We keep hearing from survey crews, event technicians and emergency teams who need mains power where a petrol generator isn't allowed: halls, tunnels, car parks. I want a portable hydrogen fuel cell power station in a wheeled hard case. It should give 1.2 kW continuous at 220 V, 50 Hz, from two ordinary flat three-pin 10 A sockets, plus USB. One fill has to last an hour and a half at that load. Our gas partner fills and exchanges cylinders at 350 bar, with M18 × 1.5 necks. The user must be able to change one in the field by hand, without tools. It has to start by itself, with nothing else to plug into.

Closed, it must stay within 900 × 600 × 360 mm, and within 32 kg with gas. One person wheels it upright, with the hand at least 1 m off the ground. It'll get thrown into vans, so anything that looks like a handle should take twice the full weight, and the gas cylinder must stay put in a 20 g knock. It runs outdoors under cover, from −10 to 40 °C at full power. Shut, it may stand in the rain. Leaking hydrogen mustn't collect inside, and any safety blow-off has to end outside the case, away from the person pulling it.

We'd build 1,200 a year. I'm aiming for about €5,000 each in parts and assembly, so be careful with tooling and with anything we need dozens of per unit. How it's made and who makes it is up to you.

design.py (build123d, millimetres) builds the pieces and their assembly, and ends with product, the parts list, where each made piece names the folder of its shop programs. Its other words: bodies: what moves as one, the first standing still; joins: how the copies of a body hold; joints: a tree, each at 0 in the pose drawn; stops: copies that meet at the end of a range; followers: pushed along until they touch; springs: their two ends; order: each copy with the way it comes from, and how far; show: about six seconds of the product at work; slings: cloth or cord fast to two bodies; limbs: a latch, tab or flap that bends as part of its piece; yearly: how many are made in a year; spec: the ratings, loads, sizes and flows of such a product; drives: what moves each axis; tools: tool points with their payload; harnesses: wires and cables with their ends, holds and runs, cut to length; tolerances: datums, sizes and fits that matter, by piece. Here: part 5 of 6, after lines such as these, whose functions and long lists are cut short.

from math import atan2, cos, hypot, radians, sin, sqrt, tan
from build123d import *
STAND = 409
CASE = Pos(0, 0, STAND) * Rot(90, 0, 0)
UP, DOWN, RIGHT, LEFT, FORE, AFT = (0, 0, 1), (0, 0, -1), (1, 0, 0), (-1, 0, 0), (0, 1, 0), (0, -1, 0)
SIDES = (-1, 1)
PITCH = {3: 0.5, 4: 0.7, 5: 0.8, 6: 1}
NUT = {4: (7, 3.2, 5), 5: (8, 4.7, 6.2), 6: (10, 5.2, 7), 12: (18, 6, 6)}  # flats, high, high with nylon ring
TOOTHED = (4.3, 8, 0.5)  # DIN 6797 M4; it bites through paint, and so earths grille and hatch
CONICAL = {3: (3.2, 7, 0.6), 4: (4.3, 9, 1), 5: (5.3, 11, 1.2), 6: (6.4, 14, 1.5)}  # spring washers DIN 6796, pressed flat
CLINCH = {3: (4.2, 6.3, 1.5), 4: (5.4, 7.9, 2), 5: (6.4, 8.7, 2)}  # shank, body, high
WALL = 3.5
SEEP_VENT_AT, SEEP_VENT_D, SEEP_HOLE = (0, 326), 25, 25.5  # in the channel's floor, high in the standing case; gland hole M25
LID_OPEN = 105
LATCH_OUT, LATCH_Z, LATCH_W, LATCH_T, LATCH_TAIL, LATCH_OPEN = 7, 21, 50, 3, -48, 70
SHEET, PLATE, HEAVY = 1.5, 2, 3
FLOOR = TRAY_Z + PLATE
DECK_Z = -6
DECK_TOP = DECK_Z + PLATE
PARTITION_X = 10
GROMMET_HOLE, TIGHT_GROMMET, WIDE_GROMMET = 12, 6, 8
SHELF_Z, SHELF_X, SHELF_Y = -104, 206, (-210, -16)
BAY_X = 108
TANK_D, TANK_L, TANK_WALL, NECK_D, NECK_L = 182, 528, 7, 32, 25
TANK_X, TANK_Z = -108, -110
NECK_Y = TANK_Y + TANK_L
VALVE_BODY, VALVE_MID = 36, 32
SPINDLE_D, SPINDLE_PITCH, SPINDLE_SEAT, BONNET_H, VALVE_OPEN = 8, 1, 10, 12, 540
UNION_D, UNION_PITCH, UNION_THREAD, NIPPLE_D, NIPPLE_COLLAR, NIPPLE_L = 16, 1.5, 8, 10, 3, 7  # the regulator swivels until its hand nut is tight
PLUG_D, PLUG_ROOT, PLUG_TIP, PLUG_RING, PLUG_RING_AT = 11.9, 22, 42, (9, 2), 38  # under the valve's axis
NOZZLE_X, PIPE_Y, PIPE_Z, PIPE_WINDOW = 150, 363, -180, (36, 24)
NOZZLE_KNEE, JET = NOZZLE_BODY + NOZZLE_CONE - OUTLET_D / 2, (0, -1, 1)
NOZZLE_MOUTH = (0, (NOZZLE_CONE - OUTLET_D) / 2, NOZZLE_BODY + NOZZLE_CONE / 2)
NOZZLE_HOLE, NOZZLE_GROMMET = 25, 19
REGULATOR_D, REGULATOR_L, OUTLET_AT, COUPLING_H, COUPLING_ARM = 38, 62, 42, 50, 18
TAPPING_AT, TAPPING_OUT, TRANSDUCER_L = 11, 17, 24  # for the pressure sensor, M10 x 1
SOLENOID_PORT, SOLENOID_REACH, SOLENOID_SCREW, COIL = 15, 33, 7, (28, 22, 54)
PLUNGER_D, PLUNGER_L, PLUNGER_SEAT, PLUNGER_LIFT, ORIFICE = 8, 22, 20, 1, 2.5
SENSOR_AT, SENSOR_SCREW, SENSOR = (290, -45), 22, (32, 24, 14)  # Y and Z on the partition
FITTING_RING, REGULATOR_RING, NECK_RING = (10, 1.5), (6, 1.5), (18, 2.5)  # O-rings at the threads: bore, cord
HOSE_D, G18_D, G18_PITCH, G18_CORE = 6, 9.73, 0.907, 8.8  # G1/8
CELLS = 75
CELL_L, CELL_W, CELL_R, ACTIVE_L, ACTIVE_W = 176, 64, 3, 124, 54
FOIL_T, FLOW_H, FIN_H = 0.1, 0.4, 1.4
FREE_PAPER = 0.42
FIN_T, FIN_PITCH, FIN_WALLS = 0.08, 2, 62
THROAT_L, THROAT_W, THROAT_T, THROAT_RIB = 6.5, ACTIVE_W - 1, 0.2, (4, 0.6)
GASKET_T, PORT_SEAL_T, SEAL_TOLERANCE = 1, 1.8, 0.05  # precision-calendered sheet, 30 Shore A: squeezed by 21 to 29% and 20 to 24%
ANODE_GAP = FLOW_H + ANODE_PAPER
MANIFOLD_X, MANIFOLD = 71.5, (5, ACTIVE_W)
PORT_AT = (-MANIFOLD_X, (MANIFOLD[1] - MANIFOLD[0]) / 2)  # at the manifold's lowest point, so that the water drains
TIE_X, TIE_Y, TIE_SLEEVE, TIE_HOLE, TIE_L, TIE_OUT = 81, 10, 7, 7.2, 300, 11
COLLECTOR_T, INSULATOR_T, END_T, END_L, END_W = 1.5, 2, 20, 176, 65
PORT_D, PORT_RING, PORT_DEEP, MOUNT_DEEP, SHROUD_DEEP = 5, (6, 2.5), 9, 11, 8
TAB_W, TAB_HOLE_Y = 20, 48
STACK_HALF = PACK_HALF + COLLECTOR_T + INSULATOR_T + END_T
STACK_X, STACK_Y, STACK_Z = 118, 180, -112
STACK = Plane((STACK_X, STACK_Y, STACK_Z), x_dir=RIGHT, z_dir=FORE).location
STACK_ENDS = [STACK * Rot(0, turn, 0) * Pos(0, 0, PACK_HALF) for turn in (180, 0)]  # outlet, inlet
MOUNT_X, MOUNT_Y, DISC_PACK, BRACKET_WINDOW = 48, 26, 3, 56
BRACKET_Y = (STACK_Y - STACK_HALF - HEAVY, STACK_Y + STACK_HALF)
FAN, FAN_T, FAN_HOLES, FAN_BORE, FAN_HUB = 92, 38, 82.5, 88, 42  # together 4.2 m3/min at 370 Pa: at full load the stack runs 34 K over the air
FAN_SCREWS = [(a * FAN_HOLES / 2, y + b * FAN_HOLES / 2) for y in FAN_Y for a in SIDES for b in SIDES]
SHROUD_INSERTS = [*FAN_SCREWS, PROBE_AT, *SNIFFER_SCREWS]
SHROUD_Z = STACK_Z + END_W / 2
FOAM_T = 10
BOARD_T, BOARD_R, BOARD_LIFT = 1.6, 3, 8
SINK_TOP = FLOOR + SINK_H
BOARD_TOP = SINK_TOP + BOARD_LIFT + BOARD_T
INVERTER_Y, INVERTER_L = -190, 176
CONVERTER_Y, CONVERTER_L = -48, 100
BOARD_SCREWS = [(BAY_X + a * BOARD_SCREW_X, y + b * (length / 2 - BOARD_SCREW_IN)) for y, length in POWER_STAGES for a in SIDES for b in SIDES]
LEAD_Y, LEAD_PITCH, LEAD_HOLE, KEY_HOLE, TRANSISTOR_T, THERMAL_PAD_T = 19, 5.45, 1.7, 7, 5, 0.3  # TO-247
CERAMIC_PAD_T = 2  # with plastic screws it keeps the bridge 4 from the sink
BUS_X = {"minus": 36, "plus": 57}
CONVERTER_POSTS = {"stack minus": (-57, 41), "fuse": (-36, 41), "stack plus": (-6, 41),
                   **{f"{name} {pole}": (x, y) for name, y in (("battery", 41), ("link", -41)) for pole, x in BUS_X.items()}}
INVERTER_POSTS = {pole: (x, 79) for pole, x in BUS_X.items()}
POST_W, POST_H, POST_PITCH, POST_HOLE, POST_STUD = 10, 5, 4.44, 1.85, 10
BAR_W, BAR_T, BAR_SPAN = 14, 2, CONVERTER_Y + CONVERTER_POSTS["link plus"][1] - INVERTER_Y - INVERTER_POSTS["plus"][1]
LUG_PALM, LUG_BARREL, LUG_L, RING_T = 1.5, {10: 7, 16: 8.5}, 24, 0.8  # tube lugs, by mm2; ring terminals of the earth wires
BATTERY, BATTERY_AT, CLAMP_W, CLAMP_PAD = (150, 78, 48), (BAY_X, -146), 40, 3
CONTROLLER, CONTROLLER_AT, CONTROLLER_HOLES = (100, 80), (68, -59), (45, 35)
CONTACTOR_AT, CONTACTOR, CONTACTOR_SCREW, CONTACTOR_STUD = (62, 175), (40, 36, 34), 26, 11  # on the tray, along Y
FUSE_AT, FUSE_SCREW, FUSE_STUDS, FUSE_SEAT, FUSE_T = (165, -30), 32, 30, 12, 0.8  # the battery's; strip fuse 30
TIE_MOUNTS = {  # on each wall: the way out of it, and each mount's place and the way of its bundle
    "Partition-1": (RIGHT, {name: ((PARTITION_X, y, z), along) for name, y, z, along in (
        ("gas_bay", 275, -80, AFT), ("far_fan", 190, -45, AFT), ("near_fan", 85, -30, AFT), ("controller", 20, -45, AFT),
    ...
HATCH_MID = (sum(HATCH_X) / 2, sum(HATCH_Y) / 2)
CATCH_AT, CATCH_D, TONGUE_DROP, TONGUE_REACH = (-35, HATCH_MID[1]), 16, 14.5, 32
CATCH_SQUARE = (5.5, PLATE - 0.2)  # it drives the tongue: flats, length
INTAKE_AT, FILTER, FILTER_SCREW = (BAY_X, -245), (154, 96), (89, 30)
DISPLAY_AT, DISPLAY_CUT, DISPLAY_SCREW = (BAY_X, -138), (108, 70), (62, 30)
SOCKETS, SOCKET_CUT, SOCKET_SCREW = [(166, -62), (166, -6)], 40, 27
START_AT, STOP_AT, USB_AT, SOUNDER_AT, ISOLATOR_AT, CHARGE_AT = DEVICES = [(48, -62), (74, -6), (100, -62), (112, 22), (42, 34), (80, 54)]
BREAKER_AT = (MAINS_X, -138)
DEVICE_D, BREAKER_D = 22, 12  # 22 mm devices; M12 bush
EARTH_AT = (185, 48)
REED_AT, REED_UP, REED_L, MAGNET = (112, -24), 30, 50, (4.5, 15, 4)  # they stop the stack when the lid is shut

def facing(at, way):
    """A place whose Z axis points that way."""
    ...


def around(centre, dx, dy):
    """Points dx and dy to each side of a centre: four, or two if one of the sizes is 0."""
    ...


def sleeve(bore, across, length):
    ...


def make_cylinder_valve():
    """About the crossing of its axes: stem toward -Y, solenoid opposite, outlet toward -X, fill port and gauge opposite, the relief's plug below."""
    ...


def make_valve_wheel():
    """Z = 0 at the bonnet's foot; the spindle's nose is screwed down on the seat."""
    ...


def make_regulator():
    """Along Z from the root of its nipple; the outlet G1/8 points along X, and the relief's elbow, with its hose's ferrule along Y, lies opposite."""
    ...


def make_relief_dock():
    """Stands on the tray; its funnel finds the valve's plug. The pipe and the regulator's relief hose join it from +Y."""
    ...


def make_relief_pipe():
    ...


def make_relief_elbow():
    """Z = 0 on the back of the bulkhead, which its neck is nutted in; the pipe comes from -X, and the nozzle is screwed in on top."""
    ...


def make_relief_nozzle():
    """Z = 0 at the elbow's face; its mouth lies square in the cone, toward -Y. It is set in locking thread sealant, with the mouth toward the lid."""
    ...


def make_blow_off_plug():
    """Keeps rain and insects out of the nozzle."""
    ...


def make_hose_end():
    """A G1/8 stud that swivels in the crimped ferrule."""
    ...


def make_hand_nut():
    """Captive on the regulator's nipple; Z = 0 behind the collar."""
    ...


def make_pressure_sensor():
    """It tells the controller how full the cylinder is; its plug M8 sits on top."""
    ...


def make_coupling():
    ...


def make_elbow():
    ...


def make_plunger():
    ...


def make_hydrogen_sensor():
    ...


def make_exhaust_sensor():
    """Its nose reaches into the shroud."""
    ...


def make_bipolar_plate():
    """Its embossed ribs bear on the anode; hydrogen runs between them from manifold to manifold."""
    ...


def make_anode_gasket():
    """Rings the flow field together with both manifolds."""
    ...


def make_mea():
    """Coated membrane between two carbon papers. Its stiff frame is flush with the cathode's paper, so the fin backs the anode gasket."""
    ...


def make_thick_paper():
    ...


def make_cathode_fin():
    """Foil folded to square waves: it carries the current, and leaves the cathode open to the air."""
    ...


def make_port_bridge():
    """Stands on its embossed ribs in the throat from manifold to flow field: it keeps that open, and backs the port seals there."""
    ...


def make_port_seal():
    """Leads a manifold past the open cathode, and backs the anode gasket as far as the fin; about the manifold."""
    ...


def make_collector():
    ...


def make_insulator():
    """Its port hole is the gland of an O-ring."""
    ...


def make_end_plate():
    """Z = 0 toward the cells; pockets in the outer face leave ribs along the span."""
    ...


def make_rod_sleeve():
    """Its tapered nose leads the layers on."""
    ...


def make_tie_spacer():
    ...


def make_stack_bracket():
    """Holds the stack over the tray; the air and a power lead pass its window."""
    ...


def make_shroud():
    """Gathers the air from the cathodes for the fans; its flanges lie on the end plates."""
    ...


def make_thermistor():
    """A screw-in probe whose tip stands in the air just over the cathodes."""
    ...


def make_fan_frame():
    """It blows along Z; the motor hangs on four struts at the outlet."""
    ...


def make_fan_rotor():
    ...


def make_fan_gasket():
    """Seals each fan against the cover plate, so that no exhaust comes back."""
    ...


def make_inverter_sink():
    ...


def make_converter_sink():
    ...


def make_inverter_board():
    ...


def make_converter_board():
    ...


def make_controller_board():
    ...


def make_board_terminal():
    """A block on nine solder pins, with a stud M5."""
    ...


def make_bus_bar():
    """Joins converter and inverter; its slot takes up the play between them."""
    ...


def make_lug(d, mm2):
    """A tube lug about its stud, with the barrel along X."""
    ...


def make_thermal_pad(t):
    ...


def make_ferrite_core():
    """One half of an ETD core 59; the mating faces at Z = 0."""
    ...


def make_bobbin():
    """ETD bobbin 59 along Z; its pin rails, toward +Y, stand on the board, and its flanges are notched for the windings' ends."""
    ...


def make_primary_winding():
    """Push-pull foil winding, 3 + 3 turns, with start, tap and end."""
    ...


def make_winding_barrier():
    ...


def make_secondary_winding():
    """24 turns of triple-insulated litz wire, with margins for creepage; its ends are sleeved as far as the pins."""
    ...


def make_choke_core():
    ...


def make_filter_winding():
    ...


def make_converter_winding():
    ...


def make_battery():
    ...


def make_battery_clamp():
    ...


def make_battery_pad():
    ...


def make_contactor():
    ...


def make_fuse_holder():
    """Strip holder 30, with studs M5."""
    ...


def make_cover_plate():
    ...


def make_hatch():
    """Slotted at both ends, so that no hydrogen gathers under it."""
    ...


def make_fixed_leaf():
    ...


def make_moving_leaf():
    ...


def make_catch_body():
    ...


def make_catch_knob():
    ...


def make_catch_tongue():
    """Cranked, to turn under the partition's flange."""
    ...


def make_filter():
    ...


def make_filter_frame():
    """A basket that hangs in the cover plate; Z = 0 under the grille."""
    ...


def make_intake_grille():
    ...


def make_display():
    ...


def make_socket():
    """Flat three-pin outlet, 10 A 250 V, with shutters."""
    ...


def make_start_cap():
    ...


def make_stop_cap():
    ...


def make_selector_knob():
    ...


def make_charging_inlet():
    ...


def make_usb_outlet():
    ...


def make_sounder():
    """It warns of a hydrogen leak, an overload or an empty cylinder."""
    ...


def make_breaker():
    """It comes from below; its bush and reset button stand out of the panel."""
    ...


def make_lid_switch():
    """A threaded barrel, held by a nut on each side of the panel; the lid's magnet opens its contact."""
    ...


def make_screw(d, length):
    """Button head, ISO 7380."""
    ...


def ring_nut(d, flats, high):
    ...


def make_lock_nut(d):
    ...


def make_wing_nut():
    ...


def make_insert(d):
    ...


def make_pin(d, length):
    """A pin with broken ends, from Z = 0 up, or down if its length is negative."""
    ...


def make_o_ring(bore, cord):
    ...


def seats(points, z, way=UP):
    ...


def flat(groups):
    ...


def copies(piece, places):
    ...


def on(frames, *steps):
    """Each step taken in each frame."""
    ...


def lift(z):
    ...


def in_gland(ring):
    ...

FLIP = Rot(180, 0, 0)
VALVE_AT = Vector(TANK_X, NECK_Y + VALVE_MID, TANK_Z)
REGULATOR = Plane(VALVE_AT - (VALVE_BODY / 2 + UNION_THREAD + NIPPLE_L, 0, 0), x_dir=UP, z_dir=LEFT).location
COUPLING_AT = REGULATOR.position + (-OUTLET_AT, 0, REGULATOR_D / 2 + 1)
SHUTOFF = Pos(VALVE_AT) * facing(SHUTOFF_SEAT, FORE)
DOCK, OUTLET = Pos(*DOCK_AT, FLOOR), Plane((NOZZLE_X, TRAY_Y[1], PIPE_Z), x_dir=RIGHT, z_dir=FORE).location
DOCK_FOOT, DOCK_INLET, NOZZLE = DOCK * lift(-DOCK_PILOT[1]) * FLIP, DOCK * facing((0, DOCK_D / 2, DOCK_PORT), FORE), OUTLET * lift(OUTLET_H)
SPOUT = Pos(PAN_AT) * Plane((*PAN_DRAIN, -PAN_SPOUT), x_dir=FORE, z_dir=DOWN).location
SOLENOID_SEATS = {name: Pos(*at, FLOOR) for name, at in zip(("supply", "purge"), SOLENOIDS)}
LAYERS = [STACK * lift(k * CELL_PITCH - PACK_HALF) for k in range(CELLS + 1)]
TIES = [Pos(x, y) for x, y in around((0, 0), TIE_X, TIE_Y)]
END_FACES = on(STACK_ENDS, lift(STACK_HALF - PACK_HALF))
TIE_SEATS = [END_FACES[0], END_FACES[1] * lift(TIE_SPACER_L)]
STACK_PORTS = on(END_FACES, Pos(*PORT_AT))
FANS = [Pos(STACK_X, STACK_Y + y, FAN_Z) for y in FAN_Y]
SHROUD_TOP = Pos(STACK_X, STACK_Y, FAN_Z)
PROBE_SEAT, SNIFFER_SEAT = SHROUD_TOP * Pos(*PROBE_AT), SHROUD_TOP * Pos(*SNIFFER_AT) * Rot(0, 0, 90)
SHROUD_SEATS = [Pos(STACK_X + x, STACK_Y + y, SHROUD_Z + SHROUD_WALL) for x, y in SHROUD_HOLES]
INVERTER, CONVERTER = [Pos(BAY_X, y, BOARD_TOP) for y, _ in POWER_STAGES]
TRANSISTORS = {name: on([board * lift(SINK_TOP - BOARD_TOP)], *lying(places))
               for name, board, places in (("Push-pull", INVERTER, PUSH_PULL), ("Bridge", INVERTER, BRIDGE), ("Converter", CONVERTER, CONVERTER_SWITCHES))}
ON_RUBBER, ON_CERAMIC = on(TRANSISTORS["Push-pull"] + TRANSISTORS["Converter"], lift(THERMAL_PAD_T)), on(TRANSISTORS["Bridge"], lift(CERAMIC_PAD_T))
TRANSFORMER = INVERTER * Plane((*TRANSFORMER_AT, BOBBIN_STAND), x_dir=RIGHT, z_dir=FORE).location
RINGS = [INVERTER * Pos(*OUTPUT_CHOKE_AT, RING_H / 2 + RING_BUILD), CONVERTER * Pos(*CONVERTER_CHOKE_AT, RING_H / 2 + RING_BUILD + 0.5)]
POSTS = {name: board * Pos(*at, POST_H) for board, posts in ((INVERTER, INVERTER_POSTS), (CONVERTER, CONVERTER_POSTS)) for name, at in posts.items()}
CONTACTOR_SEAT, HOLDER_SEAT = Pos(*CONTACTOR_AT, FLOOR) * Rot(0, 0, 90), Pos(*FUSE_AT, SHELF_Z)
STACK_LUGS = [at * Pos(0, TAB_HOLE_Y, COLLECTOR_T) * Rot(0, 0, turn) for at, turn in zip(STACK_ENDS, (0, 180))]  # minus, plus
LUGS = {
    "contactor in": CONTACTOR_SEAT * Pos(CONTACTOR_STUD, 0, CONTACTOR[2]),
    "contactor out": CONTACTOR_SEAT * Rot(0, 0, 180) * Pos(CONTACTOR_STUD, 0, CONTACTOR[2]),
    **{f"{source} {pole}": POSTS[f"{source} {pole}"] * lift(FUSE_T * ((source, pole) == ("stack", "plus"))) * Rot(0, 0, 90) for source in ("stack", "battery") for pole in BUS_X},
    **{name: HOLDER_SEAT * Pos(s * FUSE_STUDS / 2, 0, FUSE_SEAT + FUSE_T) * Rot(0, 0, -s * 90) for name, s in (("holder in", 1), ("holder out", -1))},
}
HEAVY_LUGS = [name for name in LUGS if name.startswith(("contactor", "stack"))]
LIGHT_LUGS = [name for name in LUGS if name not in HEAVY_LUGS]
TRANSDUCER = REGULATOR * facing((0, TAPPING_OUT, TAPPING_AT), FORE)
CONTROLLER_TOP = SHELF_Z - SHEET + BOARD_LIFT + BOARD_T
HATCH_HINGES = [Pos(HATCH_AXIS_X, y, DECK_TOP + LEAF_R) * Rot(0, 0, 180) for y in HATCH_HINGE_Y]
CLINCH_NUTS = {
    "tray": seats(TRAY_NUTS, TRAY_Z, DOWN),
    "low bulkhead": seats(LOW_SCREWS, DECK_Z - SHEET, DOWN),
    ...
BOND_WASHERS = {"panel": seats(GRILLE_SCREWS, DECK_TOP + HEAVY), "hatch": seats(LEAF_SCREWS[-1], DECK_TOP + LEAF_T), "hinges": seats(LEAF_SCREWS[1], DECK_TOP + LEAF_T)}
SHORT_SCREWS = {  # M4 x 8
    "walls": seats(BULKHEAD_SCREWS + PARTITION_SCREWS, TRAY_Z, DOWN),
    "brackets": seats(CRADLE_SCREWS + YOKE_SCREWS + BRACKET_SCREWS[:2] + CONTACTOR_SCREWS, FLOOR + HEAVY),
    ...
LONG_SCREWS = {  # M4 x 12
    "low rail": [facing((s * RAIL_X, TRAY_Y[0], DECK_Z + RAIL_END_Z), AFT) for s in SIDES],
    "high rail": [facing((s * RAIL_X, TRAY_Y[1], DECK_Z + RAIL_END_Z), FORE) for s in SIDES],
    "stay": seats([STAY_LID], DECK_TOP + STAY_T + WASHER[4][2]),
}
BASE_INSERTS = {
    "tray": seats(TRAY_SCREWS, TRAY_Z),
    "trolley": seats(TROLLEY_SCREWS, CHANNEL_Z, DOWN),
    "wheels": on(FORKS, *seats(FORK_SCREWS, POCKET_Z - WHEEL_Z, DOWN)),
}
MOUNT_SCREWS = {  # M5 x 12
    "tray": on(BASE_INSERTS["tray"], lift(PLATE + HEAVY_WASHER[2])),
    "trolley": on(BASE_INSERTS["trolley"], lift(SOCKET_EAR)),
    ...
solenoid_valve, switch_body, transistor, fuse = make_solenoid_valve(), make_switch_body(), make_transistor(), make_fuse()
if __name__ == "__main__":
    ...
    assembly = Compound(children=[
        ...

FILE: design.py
        CASE * Pos(VALVE_AT) * make_cylinder_valve(),  # Cylinder valve-1
        CASE * Pos(VALVE_AT) * lift(VALVE_BODY / 2) * make_valve_wheel(),  # Valve knob-1
        CASE * SHUTOFF * make_plunger(),  # Cylinder plunger-1
        CASE * Pos(VALVE_AT) * lift(-PLUG_RING_AT) * make_o_ring(*PLUG_RING),  # Relief O-ring-1
        CASE * DOCK * make_relief_dock(),  # Relief dock-1
        CASE * lift(PIPE_Z) * make_relief_pipe(),  # Relief pipe-1
        CASE * OUTLET * make_relief_elbow(),  # Relief elbow-1
        CASE * NOZZLE * make_relief_nozzle(),  # Relief nozzle-1
        CASE * NOZZLE * facing(NOZZLE_MOUTH, JET) * make_blow_off_plug(),  # Blow-off plug-1
        CASE * DOCK_INLET * make_hose_end(),  # Hose end-1

        CASE * REGULATOR * make_regulator(),  # Regulator-1
        CASE * REGULATOR * lift(NIPPLE_COLLAR - NIPPLE_L) * make_hand_nut(),  # Regulator nut-1
        CASE * TRANSDUCER * make_pressure_sensor(),  # Pressure sensor-1
        CASE * Pos(COUPLING_AT) * make_coupling(),  # Quick coupling-1
        CASE * facing((TANK_X, NECK_Y, TANK_Z), FORE) * in_gland(NECK_RING) * make_o_ring(*NECK_RING),  # Neck O-ring-1
        CASE * REGULATOR * lift(-NIPPLE_L) * in_gland(REGULATOR_RING) * make_o_ring(*REGULATOR_RING),  # Regulator O-ring-1
        CASE * SOLENOID_SEATS["supply"] * solenoid_valve,  # Supply valve-1
        CASE * SOLENOID_SEATS["purge"] * solenoid_valve,  # Purge valve-1
        *copies(make_plunger(), on(SOLENOID_SEATS.values(), lift(PLUNGER_SEAT))),  # Valve plunger
        CASE * Plane((PARTITION_X - SHEET, *SENSOR_AT), x_dir=FORE, z_dir=LEFT).location * make_hydrogen_sensor(),  # Hydrogen sensor-1

        *copies(make_cathode_fin(), on(LAYERS, Pos(-(FIN_WALLS - 1) * FIN_PITCH / 2, -CELL_W / 2))),  # Cathode fin
        *copies(make_port_seal(), on(LAYERS, *(Rot(0, 0, turn) * Pos(MANIFOLD_X, 0, (FIN_H - PORT_SEAL_T) / 2) for turn in (0, 180)))),  # Port seal
        *copies(make_bipolar_plate(), on(LAYERS, lift(FIN_H))),  # Bipolar plate
        *copies(make_port_bridge(), on(LAYERS, *(Pos(s * (MANIFOLD_X - (MANIFOLD[0] + THROAT_L) / 2), 0, FIN_H + FOIL_T + ANODE_GAP) * Rot(180, 0, 0) for s in SIDES))),  # Port bridge
        *copies(make_anode_gasket(), on(LAYERS, lift(FIN_H + FOIL_T + (ANODE_GAP - GASKET_T) / 2))),  # Anode gasket
        *copies(make_mea(), on(LAYERS[:-1], lift(FIN_H + FOIL_T + ANODE_GAP))),  # Membrane assembly
        CASE * STACK_ENDS[1] * FLIP * make_thick_paper(),  # Thick contact paper-1
        *copies(make_collector(), STACK_ENDS),  # Current collector
        *copies(make_insulator(), on(STACK_ENDS, lift(COLLECTOR_T))),  # Insulator
        *copies(make_o_ring(*PORT_RING), on(STACK_ENDS, Pos(*PORT_AT, COLLECTOR_T + INSULATOR_T / 2))),  # Port O-ring
        *copies(make_end_plate(), on(END_FACES, lift(-END_T))),  # End plate
        *copies(make_pin(5, -TIE_L), on([STACK * lift(TIE_L - TIE_OUT - STACK_HALF)], *TIES)),  # Tie rod
        *copies(make_rod_sleeve(), on([STACK * lift(-STACK_HALF)], *TIES)),  # Rod sleeve
        *copies(make_tie_spacer(), on(END_FACES[1:], *TIES)),  # Tie spacer
        *copies(sleeve(5.2, 12, DISC_PACK), on(TIE_SEATS, *TIES)),  # Disc washer
        *copies(make_lock_nut(5), on(on(TIE_SEATS, lift(DISC_PACK)), *TIES)),  # Tie nut
        *copies(make_o_ring(*FITTING_RING), on([*STACK_PORTS, TRANSDUCER, Pos(COUPLING_AT), SPOUT], in_gland(FITTING_RING))),  # Fitting O-ring
        *copies(make_elbow(), STACK_PORTS),  # Stack elbow
        *copies(make_screw(6, 12), on(STACK_ENDS, Pos(0, TAB_HOLE_Y) * FLIP)),  # Lug screw
        *copies(make_lug(6, 16), STACK_LUGS),  # Stack lug
        *copies(sleeve(*CONICAL[6]), on(STACK_LUGS, lift(LUG_PALM))),  # Lug washer
        *copies(ring_nut(6, *NUT[6][:2]), on(STACK_LUGS, lift(LUG_PALM + CONICAL[6][2]))),  # Lug nut
        *copies(make_stack_bracket(), [Pos(STACK_X, y, FLOOR) for y in BRACKET_Y]),  # Stack bracket
        CASE * Pos(STACK_X, STACK_Y, SHROUD_Z) * make_shroud(),  # Shroud-1
        *copies(make_insert(4), on([SHROUD_TOP], *seats(SHROUD_INSERTS, 0))),  # Shroud insert
        *copies(sleeve(*CONICAL[4]), SHROUD_SEATS),  # Shroud washer
        CASE * PROBE_SEAT * make_thermistor(),  # Stack thermistor-1
        CASE * SNIFFER_SEAT * make_exhaust_sensor(),  # Exhaust sensor-1
        *copies(make_fan_frame(), FANS),  # Fan frame
        *copies(make_fan_rotor(), FANS),  # Fan rotor
        *copies(make_screw(4, 45), on([SHROUD_TOP], *seats(FAN_SCREWS, FAN_T))),  # Fan screw
        CASE * Pos(STACK_X, STACK_Y, DECK_Z - FOAM_T) * make_fan_gasket(),  # Fan gasket-1

        CASE * Pos(BAY_X, INVERTER_Y, FLOOR) * make_inverter_sink(),  # Inverter heat sink-1
        CASE * Pos(BAY_X, CONVERTER_Y, FLOOR) * make_converter_sink(),  # Converter heat sink-1
        CASE * INVERTER * lift(-BOARD_T) * make_inverter_board(),  # Inverter board-1
        CASE * CONVERTER * lift(-BOARD_T) * make_converter_board(),  # Converter board-1
        *copies(make_board_terminal(), on(POSTS.values(), lift(-POST_H))),  # Board terminal
        *copies(make_bus_bar(), [POSTS[pole] * Pos(0, BAR_SPAN / 2) for pole in BUS_X]),  # Bus bar
        *copies(make_lug(5, 16), [LUGS[name] for name in HEAVY_LUGS]),  # Heavy lug
        *copies(make_lug(5, 10), [LUGS[name] for name in LIGHT_LUGS]),  # Cable lug
        *copies(make_thermal_pad(THERMAL_PAD_T), on(ON_RUBBER, lift(-THERMAL_PAD_T))),  # Thermal pad
        *copies(make_thermal_pad(CERAMIC_PAD_T), TRANSISTORS["Bridge"]),  # Ceramic pad
        *copies(transistor, on(TRANSISTORS["Push-pull"], lift(THERMAL_PAD_T))),  # Push-pull transistor
        *copies(transistor, ON_CERAMIC),  # Bridge transistor
        *copies(transistor, on(TRANSISTORS["Converter"], lift(THERMAL_PAD_T))),  # Converter transistor
        *copies(sleeve(*CONICAL[3]), on(ON_CERAMIC + ON_RUBBER, lift(TRANSISTOR_T))),  # Transistor washer
        *copies(make_screw(3, 10), on(ON_RUBBER, lift(TRANSISTOR_T + CONICAL[3][2]))),  # Transistor screw
        *copies(make_screw(3, 12), on(ON_CERAMIC, lift(TRANSISTOR_T + CONICAL[3][2]))),  # Insulating screw
        *copies(sleeve(3.2, 6, BOARD_LIFT), seats(BOARD_SCREWS, SINK_TOP)),  # Board spacer
        *copies(make_screw(3, 16), seats(BOARD_SCREWS, BOARD_TOP)),  # Board screw
        CASE * TRANSFORMER * make_bobbin(),  # Bobbin-1
        CASE * TRANSFORMER * make_primary_winding(),  # Primary winding-1
        CASE * TRANSFORMER * make_winding_barrier(),  # Winding barrier-1
        CASE * TRANSFORMER * make_secondary_winding(),  # Secondary winding-1
        *copies(make_ferrite_core(), on([TRANSFORMER], FLIP, Pos())),  # Ferrite core
        *copies(make_choke_core(), RINGS),  # Choke core
        CASE * RINGS[0] * make_filter_winding(),  # Output choke winding-1
        CASE * RINGS[1] * make_converter_winding(),  # Converter choke winding-1
        CASE * Pos(*CONTROLLER_AT, CONTROLLER_TOP - BOARD_T) * make_controller_board(),  # Controller board-1
        *copies(sleeve(3, CLINCH[3][0], BOARD_LIFT), seats(around(CONTROLLER_AT, *CONTROLLER_HOLES), SHELF_Z - SHEET)),  # Standoff
        *copies(make_screw(3, 6), seats(around(CONTROLLER_AT, *CONTROLLER_HOLES), CONTROLLER_TOP)),  # Controller screw
        CASE * Pos(*BATTERY_AT, SHELF_Z) * make_battery(),  # Battery-1
        CASE * Pos(*BATTERY_AT, SHELF_Z + BATTERY[2] - 1) * make_battery_pad(),  # Battery pad-1
        CASE * Pos(*BATTERY_AT, SHELF_Z) * make_battery_clamp(),  # Battery clamp-1
        CASE * CONTACTOR_SEAT * make_contactor(),  # Contactor-1
        CASE * HOLDER_SEAT * make_fuse_holder(),  # Fuse holder-1
        CASE * POSTS["fuse"] * Pos(FUSE_STUDS / 2, 0) * fuse,  # Stack fuse-1
        CASE * HOLDER_SEAT * lift(FUSE_SEAT) * fuse,  # Battery fuse-1

        CASE * lift(DECK_Z) * make_cover_plate(),  # Cover plate-1
        CASE * Pos(*HATCH_MID, DECK_Z) * make_hatch(),  # Hatch-1
        *copies(make_fixed_leaf(), HATCH_HINGES),  # Hinge fixed leaf
        *copies(make_moving_leaf(), HATCH_HINGES),  # Hinge moving leaf
        CASE * Pos(*CATCH_AT, DECK_TOP) * make_catch_body(),  # Catch body-1
        CASE * Pos(*CATCH_AT, DECK_TOP) * make_catch_knob(),  # Catch knob-1
        CASE * Pos(*CATCH_AT, DECK_TOP - TONGUE_DROP) * make_catch_tongue(),  # Catch tongue-1
        CASE * Pos(*CATCH_AT, DECK_TOP - TONGUE_DROP - PLATE) * FLIP * make_screw(4, 8),  # Catch screw-1
        CASE * Pos(*CATCH_AT, DECK_Z) * FLIP * ring_nut(CATCH_D, 20, 4),  # Catch nut-1
        CASE * Pos(*INTAKE_AT, DECK_TOP + SHEET - FOAM_T) * make_filter(),  # Air filter-1
        CASE * Pos(*INTAKE_AT, DECK_TOP + SHEET) * make_filter_frame(),  # Filter frame-1
        CASE * Pos(*INTAKE_AT, DECK_TOP + SHEET) * make_intake_grille(),  # Intake grille-1
        CASE * Pos(*DISPLAY_AT, DECK_TOP) * make_display(),  # Display-1
        *copies(make_socket(), [Pos(*at, DECK_TOP) for at in SOCKETS]),  # Mains socket
        CASE * Pos(*START_AT, DECK_TOP) * switch_body,  # Start switch-1
        CASE * Pos(*START_AT, DECK_TOP) * make_start_cap(),  # Start button-1
        CASE * Pos(*STOP_AT, DECK_TOP) * switch_body,  # Stop switch-1
        CASE * Pos(*STOP_AT, DECK_TOP) * make_stop_cap(),  # Stop button-1
        CASE * Pos(*USB_AT, DECK_TOP) * make_usb_outlet(),  # USB outlet-1
        CASE * Pos(*SOUNDER_AT, DECK_TOP) * make_sounder(),  # Sounder-1
        CASE * Pos(*ISOLATOR_AT, DECK_TOP) * switch_body,  # Battery switch-1
        CASE * Pos(*ISOLATOR_AT, DECK_TOP) * make_selector_knob(),  # Battery knob-1
        CASE * Pos(*CHARGE_AT, DECK_TOP) * make_charging_inlet(),  # Charging inlet-1
        *copies(ring_nut(DEVICE_D, 26, 4), seats(DEVICES, DECK_Z, DOWN)),  # Device nut
        CASE * Pos(*BREAKER_AT, DECK_TOP) * make_breaker(),  # Breaker-1
        CASE * Pos(*REED_AT, DECK_TOP) * make_lid_switch(),  # Lid switch-1
        *copies(ring_nut(BREAKER_D, 15, 3), seats([BREAKER_AT, REED_AT], DECK_TOP) + seats([REED_AT], DECK_Z, DOWN)),  # Bush nut
        CASE * Pos(*EARTH_AT, DECK_Z) * make_pin(5, 18),  # Earth terminal-1
        *copies(sleeve(*TOOTHED), flat(BOND_WASHERS)),  # Toothed washer
        CASE * Pos(*EARTH_AT, DECK_TOP + CONICAL[5][2] + NUT[5][1]) * make_wing_nut(),  # Earth wing nut-1
    ])


# ---------------------------------------------------------------- The product


def way(v):
    """A direction of the case's frame, as the product stands."""
    x, y, z = v
    return [x, -z, y]


def spot(p):
    """A point or place of the case's frame, as the product stands."""
    x, y, z = p.position if isinstance(p, Location) else p
    return [round(x, 3), round(-z, 3), round(y + STAND, 3)]


def some(name, count, first=1):
    return [f"{name}-{k}" for k in range(first, first + count)]


def nth(name, index, each):
    """The copies that belong to one of several like sub-assemblies."""
    return some(name, each, index * each + 1)


def by_group(name, groups):
    names = iter(some(name, len(flat(groups))))
    return {key: [next(names) for _ in places] for key, places in groups.items()}


def made(material, finish, *names, **more):
    return {name: {"folder": name.lower().replace(" ", "_"), "material": material, "finish": finish, **more} for name in names}


def bought(what, finish, material, grams, *threads, **more):
    return {"bought": what, "finish": finish, "material": material, "grams": grams, **({"threads": list(threads)} if threads else {}), **more}


def thread(male, d, pitch, start, toward, length):
    return {"male": male, "d": d, "pitch": pitch, "from": list(start), "to": [a + b * length for a, b in zip(start, toward)]}


def joined(how, host, guests):
    return [[guest, host, how] for guest in guests]


def paired(how, first, second, count):
    return [[a, b, how] for a, b in zip(some(first, count), some(second, count))]


def put(names, toward=None, travel=30, **more):
    step = {"put": [names] if isinstance(names, str) else list(names), **more}
    return {**step, "from": way(toward), "travel": travel} if toward else step


def group(name, *steps):
    return {"group": name, "steps": list(steps)}


def joint(name, kind, on_body, at, axis, limits=None, **more):
    return {"name": name, "type": kind, "on": on_body, "moves": name, "at": spot(at), "axis": way(axis), **({"range": limits} if limits else {}), **more}


def stop(name, at, *between):
    return {"joint": name, "at": at, "between": list(between)}


NUTS, SHORT, LONG = by_group("Clinch nut", CLINCH_NUTS), by_group("Short screw", SHORT_SCREWS), by_group("Long screw", LONG_SCREWS)
INSERTS, MOUNTS = by_group("Base insert", BASE_INSERTS), by_group("Mounting screw", MOUNT_SCREWS)
BONDS = by_group("Toothed washer", BOND_WASHERS)
TIE_COPIES = by_group("Tie mount", {wall: mounts for wall, (_, mounts) in TIE_MOUNTS.items()})
LUG_COPIES = dict(zip(HEAVY_LUGS + LIGHT_LUGS, some("Heavy lug", len(HEAVY_LUGS)) + some("Cable lug", len(LIGHT_LUGS))))
POST_COPIES = dict(zip(POSTS, some("Board terminal", len(POSTS))))
BOARD_TERMINALS = by_group("Board terminal", {"Inverter": INVERTER_POSTS, "Converter": CONVERTER_POSTS})
SWITCHES = {"Inverter": some("Push-pull transistor", 4) + some("Bridge transistor", 4), "Converter": some("Converter transistor", 4)}
HANDS, INWARD = ("left", "right"), (RIGHT, LEFT)
LATCH_NAMES = ["top latch", "upper latch", "middle latch", "lower latch"]
LATCH_WAYS, LATCH_AXES = [FORE, RIGHT, RIGHT, RIGHT], [RIGHT, AFT, AFT, AFT]
UNLATCHED = {name: LATCH_OPEN for name in LATCH_NAMES}
OPENED = {**UNLATCHED, "lid": LID_OPEN}
BLACK, STEEL, BARE = "#16191b plastic", "stainless steel", "aluminium"
FAN_UNIT = "axial fan 92 x 38 with brushless motor, ball bearings and tachometer, 48 V 48 W 11000 rpm, 5.2 m3/min, 620 Pa"
VALVE_UNIT = "hydrogen cylinder valve 350 bar, M18x1.5, with normally closed solenoid 12 V 4 W, hand wheel, fill port, gauge and plug-in thermal relief of 1 mm"
REGULATOR_UNIT = "two-stage hydrogen regulator, 350 to 0.6 bar, with hand nut M16x1.5 and piped relief"
SOLENOID_UNIT = "solenoid valve 2/2, normally closed, with spring and rubber seat, 12 V 3 W, for 6 mm hose"
STRAP_UNIT, HINGE_UNIT, CATCH_UNIT = "cam buckle strap 25 mm", "torque hinge 40 x 40, 0.8 N m", "quarter-turn wing catch M16"
START_UNIT, STOP_UNIT, SELECTOR_UNIT = (f"{kind} switch 22 mm, 60 V 3 A" for kind in ("push button", "emergency stop", "two-position selector"))

PIECES = {
    **made("PP", BLACK, "Base", "Lid"),
    **made("PA6-GF30", BLACK, "Latch", "Carry handle", "Tube socket", "Grip half", "Wheel fork", "Wheel hub"),
    **made("TPE", "grey rubber", "Handle grip"),
    **made("TPU", "black rubber", "Tyre"),
    **made("acetal (POM)", BLACK, "Stop collar", "Lock housing", "Release button"),
    **made("foam", "black rubber", "Lid seal", "Fan gasket", "Side seal", "End seal", "Corner seal", "Boss seal", "Battery pad", "Air filter"),
    **made("PC V0", BLACK, "Side panel"),
    **made("fabric", "black fabric", "Lid stay"),
    **made("stainless steel 304", STEEL, "Hinge pin", "Push rod", "Relief dock", "Relief pipe", "Relief elbow"),
    **made("stainless spring steel 301", STEEL, "Lock spring", "Button spring"),
    **made("stainless steel 304", STEEL, "Padlock guard", flexible=True),
    **made("stainless steel 303", STEEL, "Lock pin", "Pole pin", "Collar pin", "Eyelet", "Axle", "Axle spacer", "Relief nozzle"),
    **made("aluminium 6063-T6", "#16191b anodised", "Pole", "Outer tube", "Inverter heat sink", "Converter heat sink"),
    **made("aluminium 5052-H32", BARE, "Tray", "Bulkhead", "Head bulkhead", "Partition", "Shelf", "Baffle", "Cradle", "Buffer beam", "Neck yoke", "Stack bracket", "Battery clamp", "Filter frame"),
    **made("aluminium 5052-H32", "dark grey paint", "Cover plate", "Hatch", "Intake grille"),
    **made("aluminium 6063-T6", BARE, "Rim rail"),
    **made("aluminium 6061-T6", BARE, "End plate", "Tie spacer"),
    **made("PA6", BLACK, "Purge tube", "Drip tube"),
    **made("rubber EPDM", "black rubber", "Cradle pad", "Yoke pad", "Pole wiper"),
    **made("stainless steel 316L", "gold", "Bipolar plate", "Cathode fin", "Port bridge"),
    **made("silicone", "#b5482e plastic", "Anode gasket", "Port seal"),
    **made("copper ETP", "gold", "Current collector"),
    **made("copper ETP", "tin", "Bus bar"),
    **made("G10 laminate", "#b9c48a plastic", "Insulator", "Rod sleeve"),
    **made("PC-ABS V0", BLACK, "Shroud", "Drip pan"),
    **made("FR4", "green plastic", "Inverter board", "Converter board", "Controller board"),
    **made("copper winding", "copper", "Primary winding", "Secondary winding", "Output choke winding", "Converter choke winding"),
    **made("insulation winding", "yellow plastic", "Winding barrier"),
    **{name: {"bought": what} for name, what in {
        "Base insert": "INSERT M5x8", "Shroud insert": "INSERT M4x8", "Clinch nut": "CLINCH M4", "Standoff": "STANDOFF M3x8",
        "Earth stud": "STUD M5x12", "Earth terminal": "STUD M5x18", "Bearing inner ring": "BEARING 608", "Bearing outer ring": "BEARING 608"}.items()},
    **{f"{name} O-ring": {"bought": f"ORING {bore}x{cord}", "finish": "black rubber", "material": "rubber NBR"}
       for name, (bore, cord) in (("Port", PORT_RING), ("Fitting", FITTING_RING), ("Regulator", REGULATOR_RING), ("Neck", NECK_RING), ("Relief", PLUG_RING))},
    # machine screws without a spring washer have a locking patch on the thread
    **{name: {"bought": what, "finish": STEEL, "material": "stainless steel 304"} for name, what in {
        "Vent nut": "ISO4035 M12x1.5", "Stay washer": "ISO7089 M4", "Grip screw": "TAPPING 2.9x9.5", "Lid screw": "TAPPING 4.2x13",
        "Axle clip": "DIN6799 6", "Short screw": "ISO7380 M4x8", "Catch screw": "ISO7380 M4x8", "Long screw": "ISO7380 M4x12", "Mounting screw": "ISO7380 M5x12", "Terminal nut": "ISO4032 M5",
        "Tie rod": f"ROD M5x{TIE_L}", "Tie nut": "ISO7040 M5", "Lug screw": "ISO7380 M6x12", "Lug nut": "ISO4032 M6", "Fan screw": "ISO7380 M4x45",
        "Transistor screw": "ISO7380 M3x10", "Board screw": "ISO7380 M3x16", "Controller screw": "ISO7380 M3x6", "Earth wing nut": "DIN315 M5"}.items()},
    "Latch pin": bought("grooved pin ISO 8745 4x60", STEEL, "stainless steel 303", 6),
    "Handle pin": bought("grooved pin ISO 8745 4x30", STEEL, "stainless steel 303", 3),
    "Wave washer": bought("light wave spring washer 4.3 x 9 x 0.15, free height 1.3, 30 N at 0.55", STEEL, "stainless spring steel 301", 0.1),
    "Toothed washer": bought("toothed lock washer DIN 6797 A M4", STEEL, "stainless spring steel 301", 0.1),
    "Tray washer": bought("heavy washer DIN 7349 M5", STEEL, "stainless steel 304", 2.4),
    "Disc washer": bought("pack of conical washers 12 x 5.2, 2 kN", STEEL, "stainless spring steel 301", 2),
    "Board spacer": bought("round spacer 6 x 3.2 x 8", "brass", "brass C360", 1.3),
    "Vent": bought("membrane vent plug M12x1.5, IP67", BLACK, "PA6", 3, thread(True, 12, 1.5, (0, 0, 0), DOWN, 11)),
    "Seep vent": bought("membrane vent plug M25x1.5, IP67", BLACK, "PA6", 6, thread(True, SEEP_VENT_D, 1.5, (0, 0, 0), DOWN, 9)),
    "Seep vent nut": bought("gland lock nut M25x1.5", "nickel", "brass C360", 8, thread(False, SEEP_VENT_D, 1.5, (0, 0, 0), UP, 4)),
    "Blow-off plug": bought("blow-off dust plug for a 6 mm hole", "black rubber", "silicone", 0.2),
    "Hose end": bought("swivel hose end G1/8 with sealant on its thread, crimped on 8 mm braided hose", STEEL, "stainless steel 316", 18, thread(True, G18_D, G18_PITCH, (0, 0, 0), DOWN, 6)),
    "Drain": bought("duckbill drain grommet 12 x 3.5, for 6 mm tube", "black rubber", "rubber EPDM", 2),
    **{name: bought(f"rubber grommet {bore} x {hole} x {wall}", "black rubber", "rubber EPDM", grams) for name, bore, hole, wall, grams in (
        ("Grommet", TIGHT_GROMMET, GROMMET_HOLE, SHEET, 1), ("Mains grommet", WIDE_GROMMET, GROMMET_HOLE, SHEET, 1), ("Nozzle grommet", NOZZLE_GROMMET, NOZZLE_HOLE, WALL, 2.5))},
    "Tie mount": bought("self-adhesive cable tie mount 19 x 19", BLACK, "PA6", 1),
    "Buffer": bought("rubber buffer 40 x 30 with a tapped steel plate M5", "black rubber", "rubber NR", 55, thread(False, 5, 0.8, (0, 0, 0), UP, 12)),
    "Hydrogen cylinder": bought("hydrogen cylinder 9 L, 350 bar, carbon fibre on an aluminium liner", "dark grey paint", "carbon fibre composite", 4900, thread(False, 18, 1.5, (0, 0, TANK_L), DOWN, NECK_L)),
    "Cylinder strap": bought(STRAP_UNIT, "orange fabric", "fabric", 14),
    "Strap buckle": bought(STRAP_UNIT, "zinc", "zinc", 35),
    "Cylinder handle": bought("webbing carry handle for cylinders, with two hook-and-loop bands", "black fabric", "fabric", 40),
    "Cylinder valve": bought(VALVE_UNIT, BARE, "aluminium 6061-T6", 370, thread(True, 18, 1.5, (0, -VALVE_MID, 0), AFT, 20), thread(True, UNION_D, UNION_PITCH, (-VALVE_BODY / 2, 0, 0), LEFT, UNION_THREAD),
                             thread(False, SPINDLE_D, SPINDLE_PITCH, (0, 0, VALVE_BODY / 2), UP, BONNET_H)),
    "Valve knob": bought(VALVE_UNIT, "red plastic", "stainless steel 316", 45, thread(True, SPINDLE_D, SPINDLE_PITCH, (0, 0, 0), UP, BONNET_H)),
    "Cylinder plunger": bought(VALVE_UNIT, STEEL, "stainless steel 430", 8),
    "Regulator": bought(REGULATOR_UNIT, BARE, "aluminium 6061-T6", 190, thread(False, 10, 1, (0, TAPPING_OUT, TAPPING_AT), AFT, 9),
                        thread(False, G18_D, G18_PITCH, (REGULATOR_D / 2 + 1, 0, OUTLET_AT), LEFT, 8)),
    "Regulator nut": bought(REGULATOR_UNIT, "brass", "brass C360", 75, thread(False, UNION_D, UNION_PITCH, (0, 0, -NIPPLE_COLLAR), DOWN, UNION_THREAD - 0.5)),
    "Quick coupling": bought("self-closing quick coupling G1/8, with elbow plug for 6 mm hose", STEEL, "stainless steel 316", 65, thread(True, G18_D, G18_PITCH, (0, 0, 0), DOWN, 6)),
    "Stack elbow": bought("push-in swivel elbow G1/8 for 6 mm hose", STEEL, "stainless steel 316", 20, thread(True, G18_D, G18_PITCH, (0, 0, 0), DOWN, 6)),
    "Drip elbow": bought("plastic push-in swivel elbow G1/8 for 6 mm tube", BLACK, "acetal (POM)", 6, thread(True, G18_D, G18_PITCH, (0, 0, 0), DOWN, 6)),
    **{name: bought(SOLENOID_UNIT, STEEL, "stainless steel 316", 102, *(thread(False, 4, 0.7, (0, s * SOLENOID_SCREW, 0), UP, 8) for s in SIDES))
       for name in ("Supply valve", "Purge valve")},
    "Valve plunger": bought(SOLENOID_UNIT, STEEL, "stainless steel 430", 8),
    "Hydrogen sensor": bought("hydrogen leak sensor 5 V 0.5 W", "blue plastic", "PC V0", 20),
    "Exhaust sensor": bought("hydrogen sensor for ducts 5 V 0.5 W", "blue plastic", "PC V0", 10),
    "Membrane assembly": bought("membrane electrode assembly, 67 cm2, in a PEN frame 0.25", "black paint", "graphite", 4.5),
    "Thick contact paper": bought(f"carbon paper gas diffusion layer {FREE_PAPER}, 67 cm2", "black paint", "graphite", 1),
    "Fan frame": bought(FAN_UNIT, BLACK, "PBT-GF30 V0", 170),
    "Fan rotor": bought(FAN_UNIT, BLACK, "PBT-GF30 V0", 80),
    **{f"{name} transistor": bought(f"MOSFET {part}, TO-247, {watts} W", BLACK, "epoxy moulding compound", 6)
       for name, part, watts in (("Push-pull", "IRFP4668", 6), ("Bridge", "C3M0065090D", 4), ("Converter", "IRFP4468", 8))},
    "Board terminal": bought("solder-in terminal with stud M5, 85 A", "tin", "brass C360", 6, thread(True, 5, 0.8, (0, 0, POST_H), UP, POST_STUD)),
    **{name: bought(f"tube lug {mm2} mm2, M{d}", "tin", "copper", 0.4 * mm2) for name, d, mm2 in (("Cable lug", 5, 10), ("Heavy lug", 5, 16), ("Stack lug", 6, 16))},
    **{name: bought(f"conical spring washer DIN 6796 M{d}", STEEL, "stainless spring steel 301", grams) for name, d, grams in (("Transistor washer", 3, 0.15), ("Shroud washer", 4, 0.4), ("Terminal washer", 5, 0.7), ("Lug washer", 6, 1.4))},
    "Stack thermistor": bought("screw-in NTC thermistor probe M4, 10 kilohm", STEEL, "stainless steel 304", 3, thread(True, 4, 0.7, (0, 0, 0), DOWN, 6)),
    "Pressure sensor": bought("hydrogen pressure sensor 450 bar, M10x1, 5 V 0.05 W", STEEL, "stainless steel 316", 28, thread(True, 10, 1, (0, 0, 0), DOWN, 8)),
    "Thermal pad": bought("insulating thermal pad for TO-247", "grey rubber", "silicone", 0.3),
    "Ceramic pad": bought("alumina insulator 2 thick for TO-247, with thermal paste", "white plastic", "alumina ceramic", 4.5),
    "Insulating screw": bought("button head screw M3x12, PEEK", "#c8b48c plastic", "PEEK", 0.15, thread(True, 3, PITCH[3], (0, 0, 0), DOWN, 12)),
    "Bobbin": bought("bobbin ETD 59", BLACK, "PBT-GF30 V0", 20),
    "Ferrite core": bought("ferrite core half ETD 59", "dark grey paint", "ferrite MnZn", 130),
    "Choke core": bought("powder ring core 47 x 24 x 18", "black paint", "powder core iron", 130),
    "Battery": bought("lithium battery pack 48 V 4.2 Ah, 45 A, with management board: switched and precharged output, charging port, current and temperature on CAN", "blue plastic", "PVC", 1050),
    "Contactor": bought("sealed DC contactor 100 V 60 A, coil 12 V 3 W", BLACK, "PBT-GF30 V0", 120, *(thread(True, 5, 0.8, (s * CONTACTOR_STUD, 0, CONTACTOR[2]), UP, 11) for s in SIDES)),
    "Fuse holder": bought("strip fuse holder 30, studs M5", BLACK, "PA6-GF30 V0", 28, *(thread(True, 5, 0.8, (s * FUSE_STUDS / 2, 0, FUSE_SEAT), UP, 12) for s in SIDES)),
    **{f"{name} fuse": bought(f"strip fuse 30, 80 V {amps} A", "tin", "copper", 5) for name, amps in (("Stack", 50), ("Battery", 40))},
    "Hinge fixed leaf": bought(HINGE_UNIT, "black paint", "zinc", 20),
    "Hinge moving leaf": bought(HINGE_UNIT, "black paint", "zinc", 18),
    "Catch body": bought(CATCH_UNIT, "chrome", "zinc", 16, thread(True, CATCH_D, 1, (0, 0, 0), DOWN, 12)),

    "Catch knob": bought(CATCH_UNIT, "black paint", "zinc", 24, thread(False, 4, 0.7, (0, 0, -TONGUE_DROP - CATCH_SQUARE[1]), UP, 10)),
    "Catch tongue": bought("cranked catch tongue 32 x 2", "zinc steel", "steel DC01", 10),
    "Catch nut": bought("panel nut M16x1", "zinc steel", "mild steel S235", 4, thread(False, CATCH_D, 1, (0, 0, 0), UP, 4)),
    "Display": bought("panel display 4.3 inch, serial, 5 V 1.5 W", BLACK, "PC-ABS V0", 110),
    "Mains socket": bought("panel socket outlet 250 V 10 A, three-pin, with shutters", "white plastic", "PC V0", 35),
    "Start switch": bought(START_UNIT, STEEL, "PA6 V0", 22, thread(True, DEVICE_D, 1, (0, 0, 0), DOWN, 28)),
    "Start button": bought(START_UNIT, "green plastic", "PC", 3),
    "Stop switch": bought(STOP_UNIT, "yellow plastic", "PA6 V0", 22, thread(True, DEVICE_D, 1, (0, 0, 0), DOWN, 28)),
    "Stop button": bought(STOP_UNIT, "red plastic", "PC", 10),
    "Battery switch": bought(SELECTOR_UNIT, STEEL, "PA6 V0", 22, thread(True, DEVICE_D, 1, (0, 0, 0), DOWN, 28)),
    "Battery knob": bought(SELECTOR_UNIT, BLACK, "PC", 4),
    "Charging inlet": bought("DC charging socket 22 mm, 60 V 3 A", BLACK, "PC-ABS V0", 16, thread(True, DEVICE_D, 1, (0, 0, 0), DOWN, 28)),
    "USB outlet": bought("USB-A charging outlet 22 mm, 12 V to 5 V 12 W", BLACK, "PC-ABS V0", 18, thread(True, DEVICE_D, 1, (0, 0, 0), DOWN, 28)),
    "Sounder": bought("panel buzzer 22 mm, 80 dB, 12 V 0.25 W", BLACK, "PC-ABS V0", 18, thread(True, DEVICE_D, 1, (0, 0, 0), DOWN, 28)),
    "Device nut": bought("panel nut M22x1", BLACK, "PA6-GF30", 2, thread(False, DEVICE_D, 1, (0, 0, 0), UP, 4)),
    "Breaker": bought("thermal circuit breaker 250 V 7 A, push to reset", BLACK, "bakelite", 20, thread(True, BREAKER_D, 1, (0, 0, -PLATE), UP, 10)),
    "Lid magnet": bought("ring magnet 15 x 4.5 x 4, neodymium", "nickel", "magnet NdFeB", 5),
    "Lid switch": bought("reed sensor M12x1, normally closed, 30 V 0.25 A", BLACK, "PA6-GF30 V0", 8, thread(True, BREAKER_D, 1, (0, 0, REED_UP), DOWN, REED_L)),
    "Bush nut": bought("panel nut M12x1", STEEL, "stainless steel 304", 2, thread(False, BREAKER_D, 1, (0, 0, 0), UP, 3)),
}

BODIES = {
    "case": ["Base-1"],
    "lid": ["Lid-1", "Lid seal-1", "Padlock guard-1", *some("Lid screw", 2), "Lid magnet-1", "Stay washer-2", *some("Latch pin", 4)],
    **{name: [copy] for name, copy in zip(LATCH_NAMES, some("Latch", 4))},
    "top handle": ["Carry handle-1", "Handle grip-1"],
    "side handle": ["Carry handle-2", "Handle grip-2"],
    "trolley": [*some("Pole", 2), *some("Stop collar", 2), *some("Collar pin", 2), *some("Lock housing", 2), *some("Pole pin", 4), *some("Lock spring", 2), *some("Grip half", 2), *some("Grip screw", 4), "Button spring-1"],
    "release": ["Release button-1", *some("Push rod", 2)],
    **{f"{hand} lock": nth("Lock pin", k, 1) for k, hand in enumerate(HANDS)},
    **{f"{hand} wheel": [*nth("Wheel hub", k, 1), *nth("Tyre", k, 1), *nth("Bearing outer ring", k, 2)] for k, hand in enumerate(HANDS)},
    "hatch": ["Hatch-1", *some("Hinge moving leaf", 2), "Catch body-1", "Catch nut-1", *NUTS["hatch"], *BONDS["hatch"], *SHORT["hatch"]],
    "catch": ["Catch knob-1", "Catch tongue-1", "Catch screw-1"],
    "gas valve": ["Valve knob-1"],
    "shut-off": ["Cylinder plunger-1"],
    **{name: [copy] for name, copy in zip(SOLENOID_SEATS, some("Valve plunger", 2))},
    "start": ["Start button-1"],
    "stop": ["Stop button-1"],
    "battery switch": ["Battery knob-1"],
    "fan 1": ["Fan rotor-1"],
    "fan 2": ["Fan rotor-2"],
}

JOINS = [
    *joined("press", "Base-1", [*flat(INSERTS), *some("Hinge pin", 2), *some("Handle pin", 4)]),  # the knurled inserts are set in hot
    *joined("press", "Lid-1", ["Lid seal-1", *some("Latch pin", 4)]),
    ["Padlock guard-1", "Lid-1", "snap"],
    *joined("snap", "Base-1", ["Padlock guard-2", "Nozzle grommet-1", *some("Drain", 2)]),
    ["Purge tube-1", "Purge valve-1", "press"],  # gripped and sealed by the collets and rings of the push-in fittings
    ["Drip tube-1", "Drip elbow-1", "press"],
    *joined("braze", "Relief pipe-1", ["Relief dock-1", "Relief elbow-1"]),
    ["Blow-off plug-1", "Relief nozzle-1", "press"],
    *paired("overmould", "Handle grip", "Carry handle", 2),
    *paired("overmould", "Tyre", "Wheel hub", 2),
    *joined("glue", "Tube socket-2", some("Pole wiper", 2)),
    *joined("press", "Release button-1", some("Push rod", 2)),
    *(join for k in range(2) for join in (
        *joined("press", f"Outer tube-{k + 1}", nth("Eyelet", k, 2)),  # with retaining compound, which also keeps water out
        *joined("press", f"Pole-{k + 1}", nth("Pole pin", k, 2) + nth("Collar pin", k, 1)),
        *joined("press", f"Wheel hub-{k + 1}", nth("Bearing outer ring", k, 2)),
        *joined("glue", f"Cradle-{k + 1}", nth("Cradle pad", k, 2)))),
    *paired("tie", "Cylinder strap", "Cradle", 2),  # drawn tight by the cam buckles
    *joined("tie", "Hydrogen cylinder-1", [*some("Cylinder strap", 2), "Cylinder handle-1"]),
    ["Yoke pad-1", "Neck yoke-1", "glue"],
    *joined("press", "Tray-1", [*NUTS["tray"], "Earth stud-1"]),
    *joined("press", "Bulkhead-1", NUTS["low bulkhead"] + NUTS["low bulkhead foot"]),
    *joined("press", "Head bulkhead-1", NUTS["high bulkhead"] + NUTS["high bulkhead foot"]),
    *joined("press", "Partition-1", NUTS["spine"] + NUTS["spine foot"] + NUTS["shelf side"] + NUTS["sensor"]),
    *joined("press", "Shelf-1", NUTS["shelf"] + some("Standoff", 4)),
    *joined("press", "Cover plate-1", [*NUTS["cover"], "Earth stud-2", "Earth terminal-1"]),
    *joined("press", "Hatch-1", NUTS["hatch"]),
    *joined("press", "Buffer beam-1", NUTS["beam"]),
    *joined("press", "Baffle-1", NUTS["baffle"]),
    *joined("glue", "End plate-1", some("Rod sleeve", 4)),  # set in epoxy, as the guides on which the layers are piled
    *paired("weld", "Cathode fin", "Bipolar plate", CELLS + 1),  # fins and bridges are tacked by laser spots
    *(join for k in range(CELLS + 1) for join in joined("weld", f"Bipolar plate-{k + 1}", nth("Port bridge", k, 2))),
    ["Thick contact paper-1", "Current collector-2", "glue"],  # tacked with carbon adhesive
    *joined("press", "Shroud-1", some("Shroud insert", len(SHROUD_INSERTS))),  # set in hot
    # tie mounts, foams and side panel stick by adhesive tape
    *(join for wall, mounts in TIE_COPIES.items() for join in joined("glue", wall, mounts)),
    ["Fan gasket-1", "Cover plate-1", "glue"],
    ["Side panel-1", "Rim rail-2", "glue"],
    *(["Side seal-1", name, "glue"] for name in ("Side panel-1", "Tray-1")),
    *joined("glue", "Partition-1", some("End seal", 2)),
    ["Corner seal-1", "Bulkhead-1", "glue"],
    ["Corner seal-2", "Head bulkhead-1", "glue"],
    *joined("glue", "Tray-1", some("Boss seal", 4)),
    ["Battery pad-1", "Battery clamp-1", "glue"],
    # chokes and transformer are also bedded in silicone adhesive, which takes knocks off their leads
    *joined("solder", "Inverter board-1", [*SWITCHES["Inverter"], *BOARD_TERMINALS["Inverter"], "Output choke winding-1", "Bobbin-1"]),
    *joined("solder", "Converter board-1", [*SWITCHES["Converter"], *BOARD_TERMINALS["Converter"], "Converter choke winding-1"]),
    # the windings are wound on and varnished, and the secondary's ends soldered to the bobbin's pins
    ["Primary winding-1", "Bobbin-1", "glue"],
    ["Winding barrier-1", "Primary winding-1", "glue"],
    ["Secondary winding-1", "Winding barrier-1", "glue"],
    ["Secondary winding-1", "Bobbin-1", "solder"],
    ["Ferrite core-1", "Ferrite core-2", "glue"],
    ["Output choke winding-1", "Choke core-1", "glue"],
    ["Converter choke winding-1", "Choke core-2", "glue"],
]
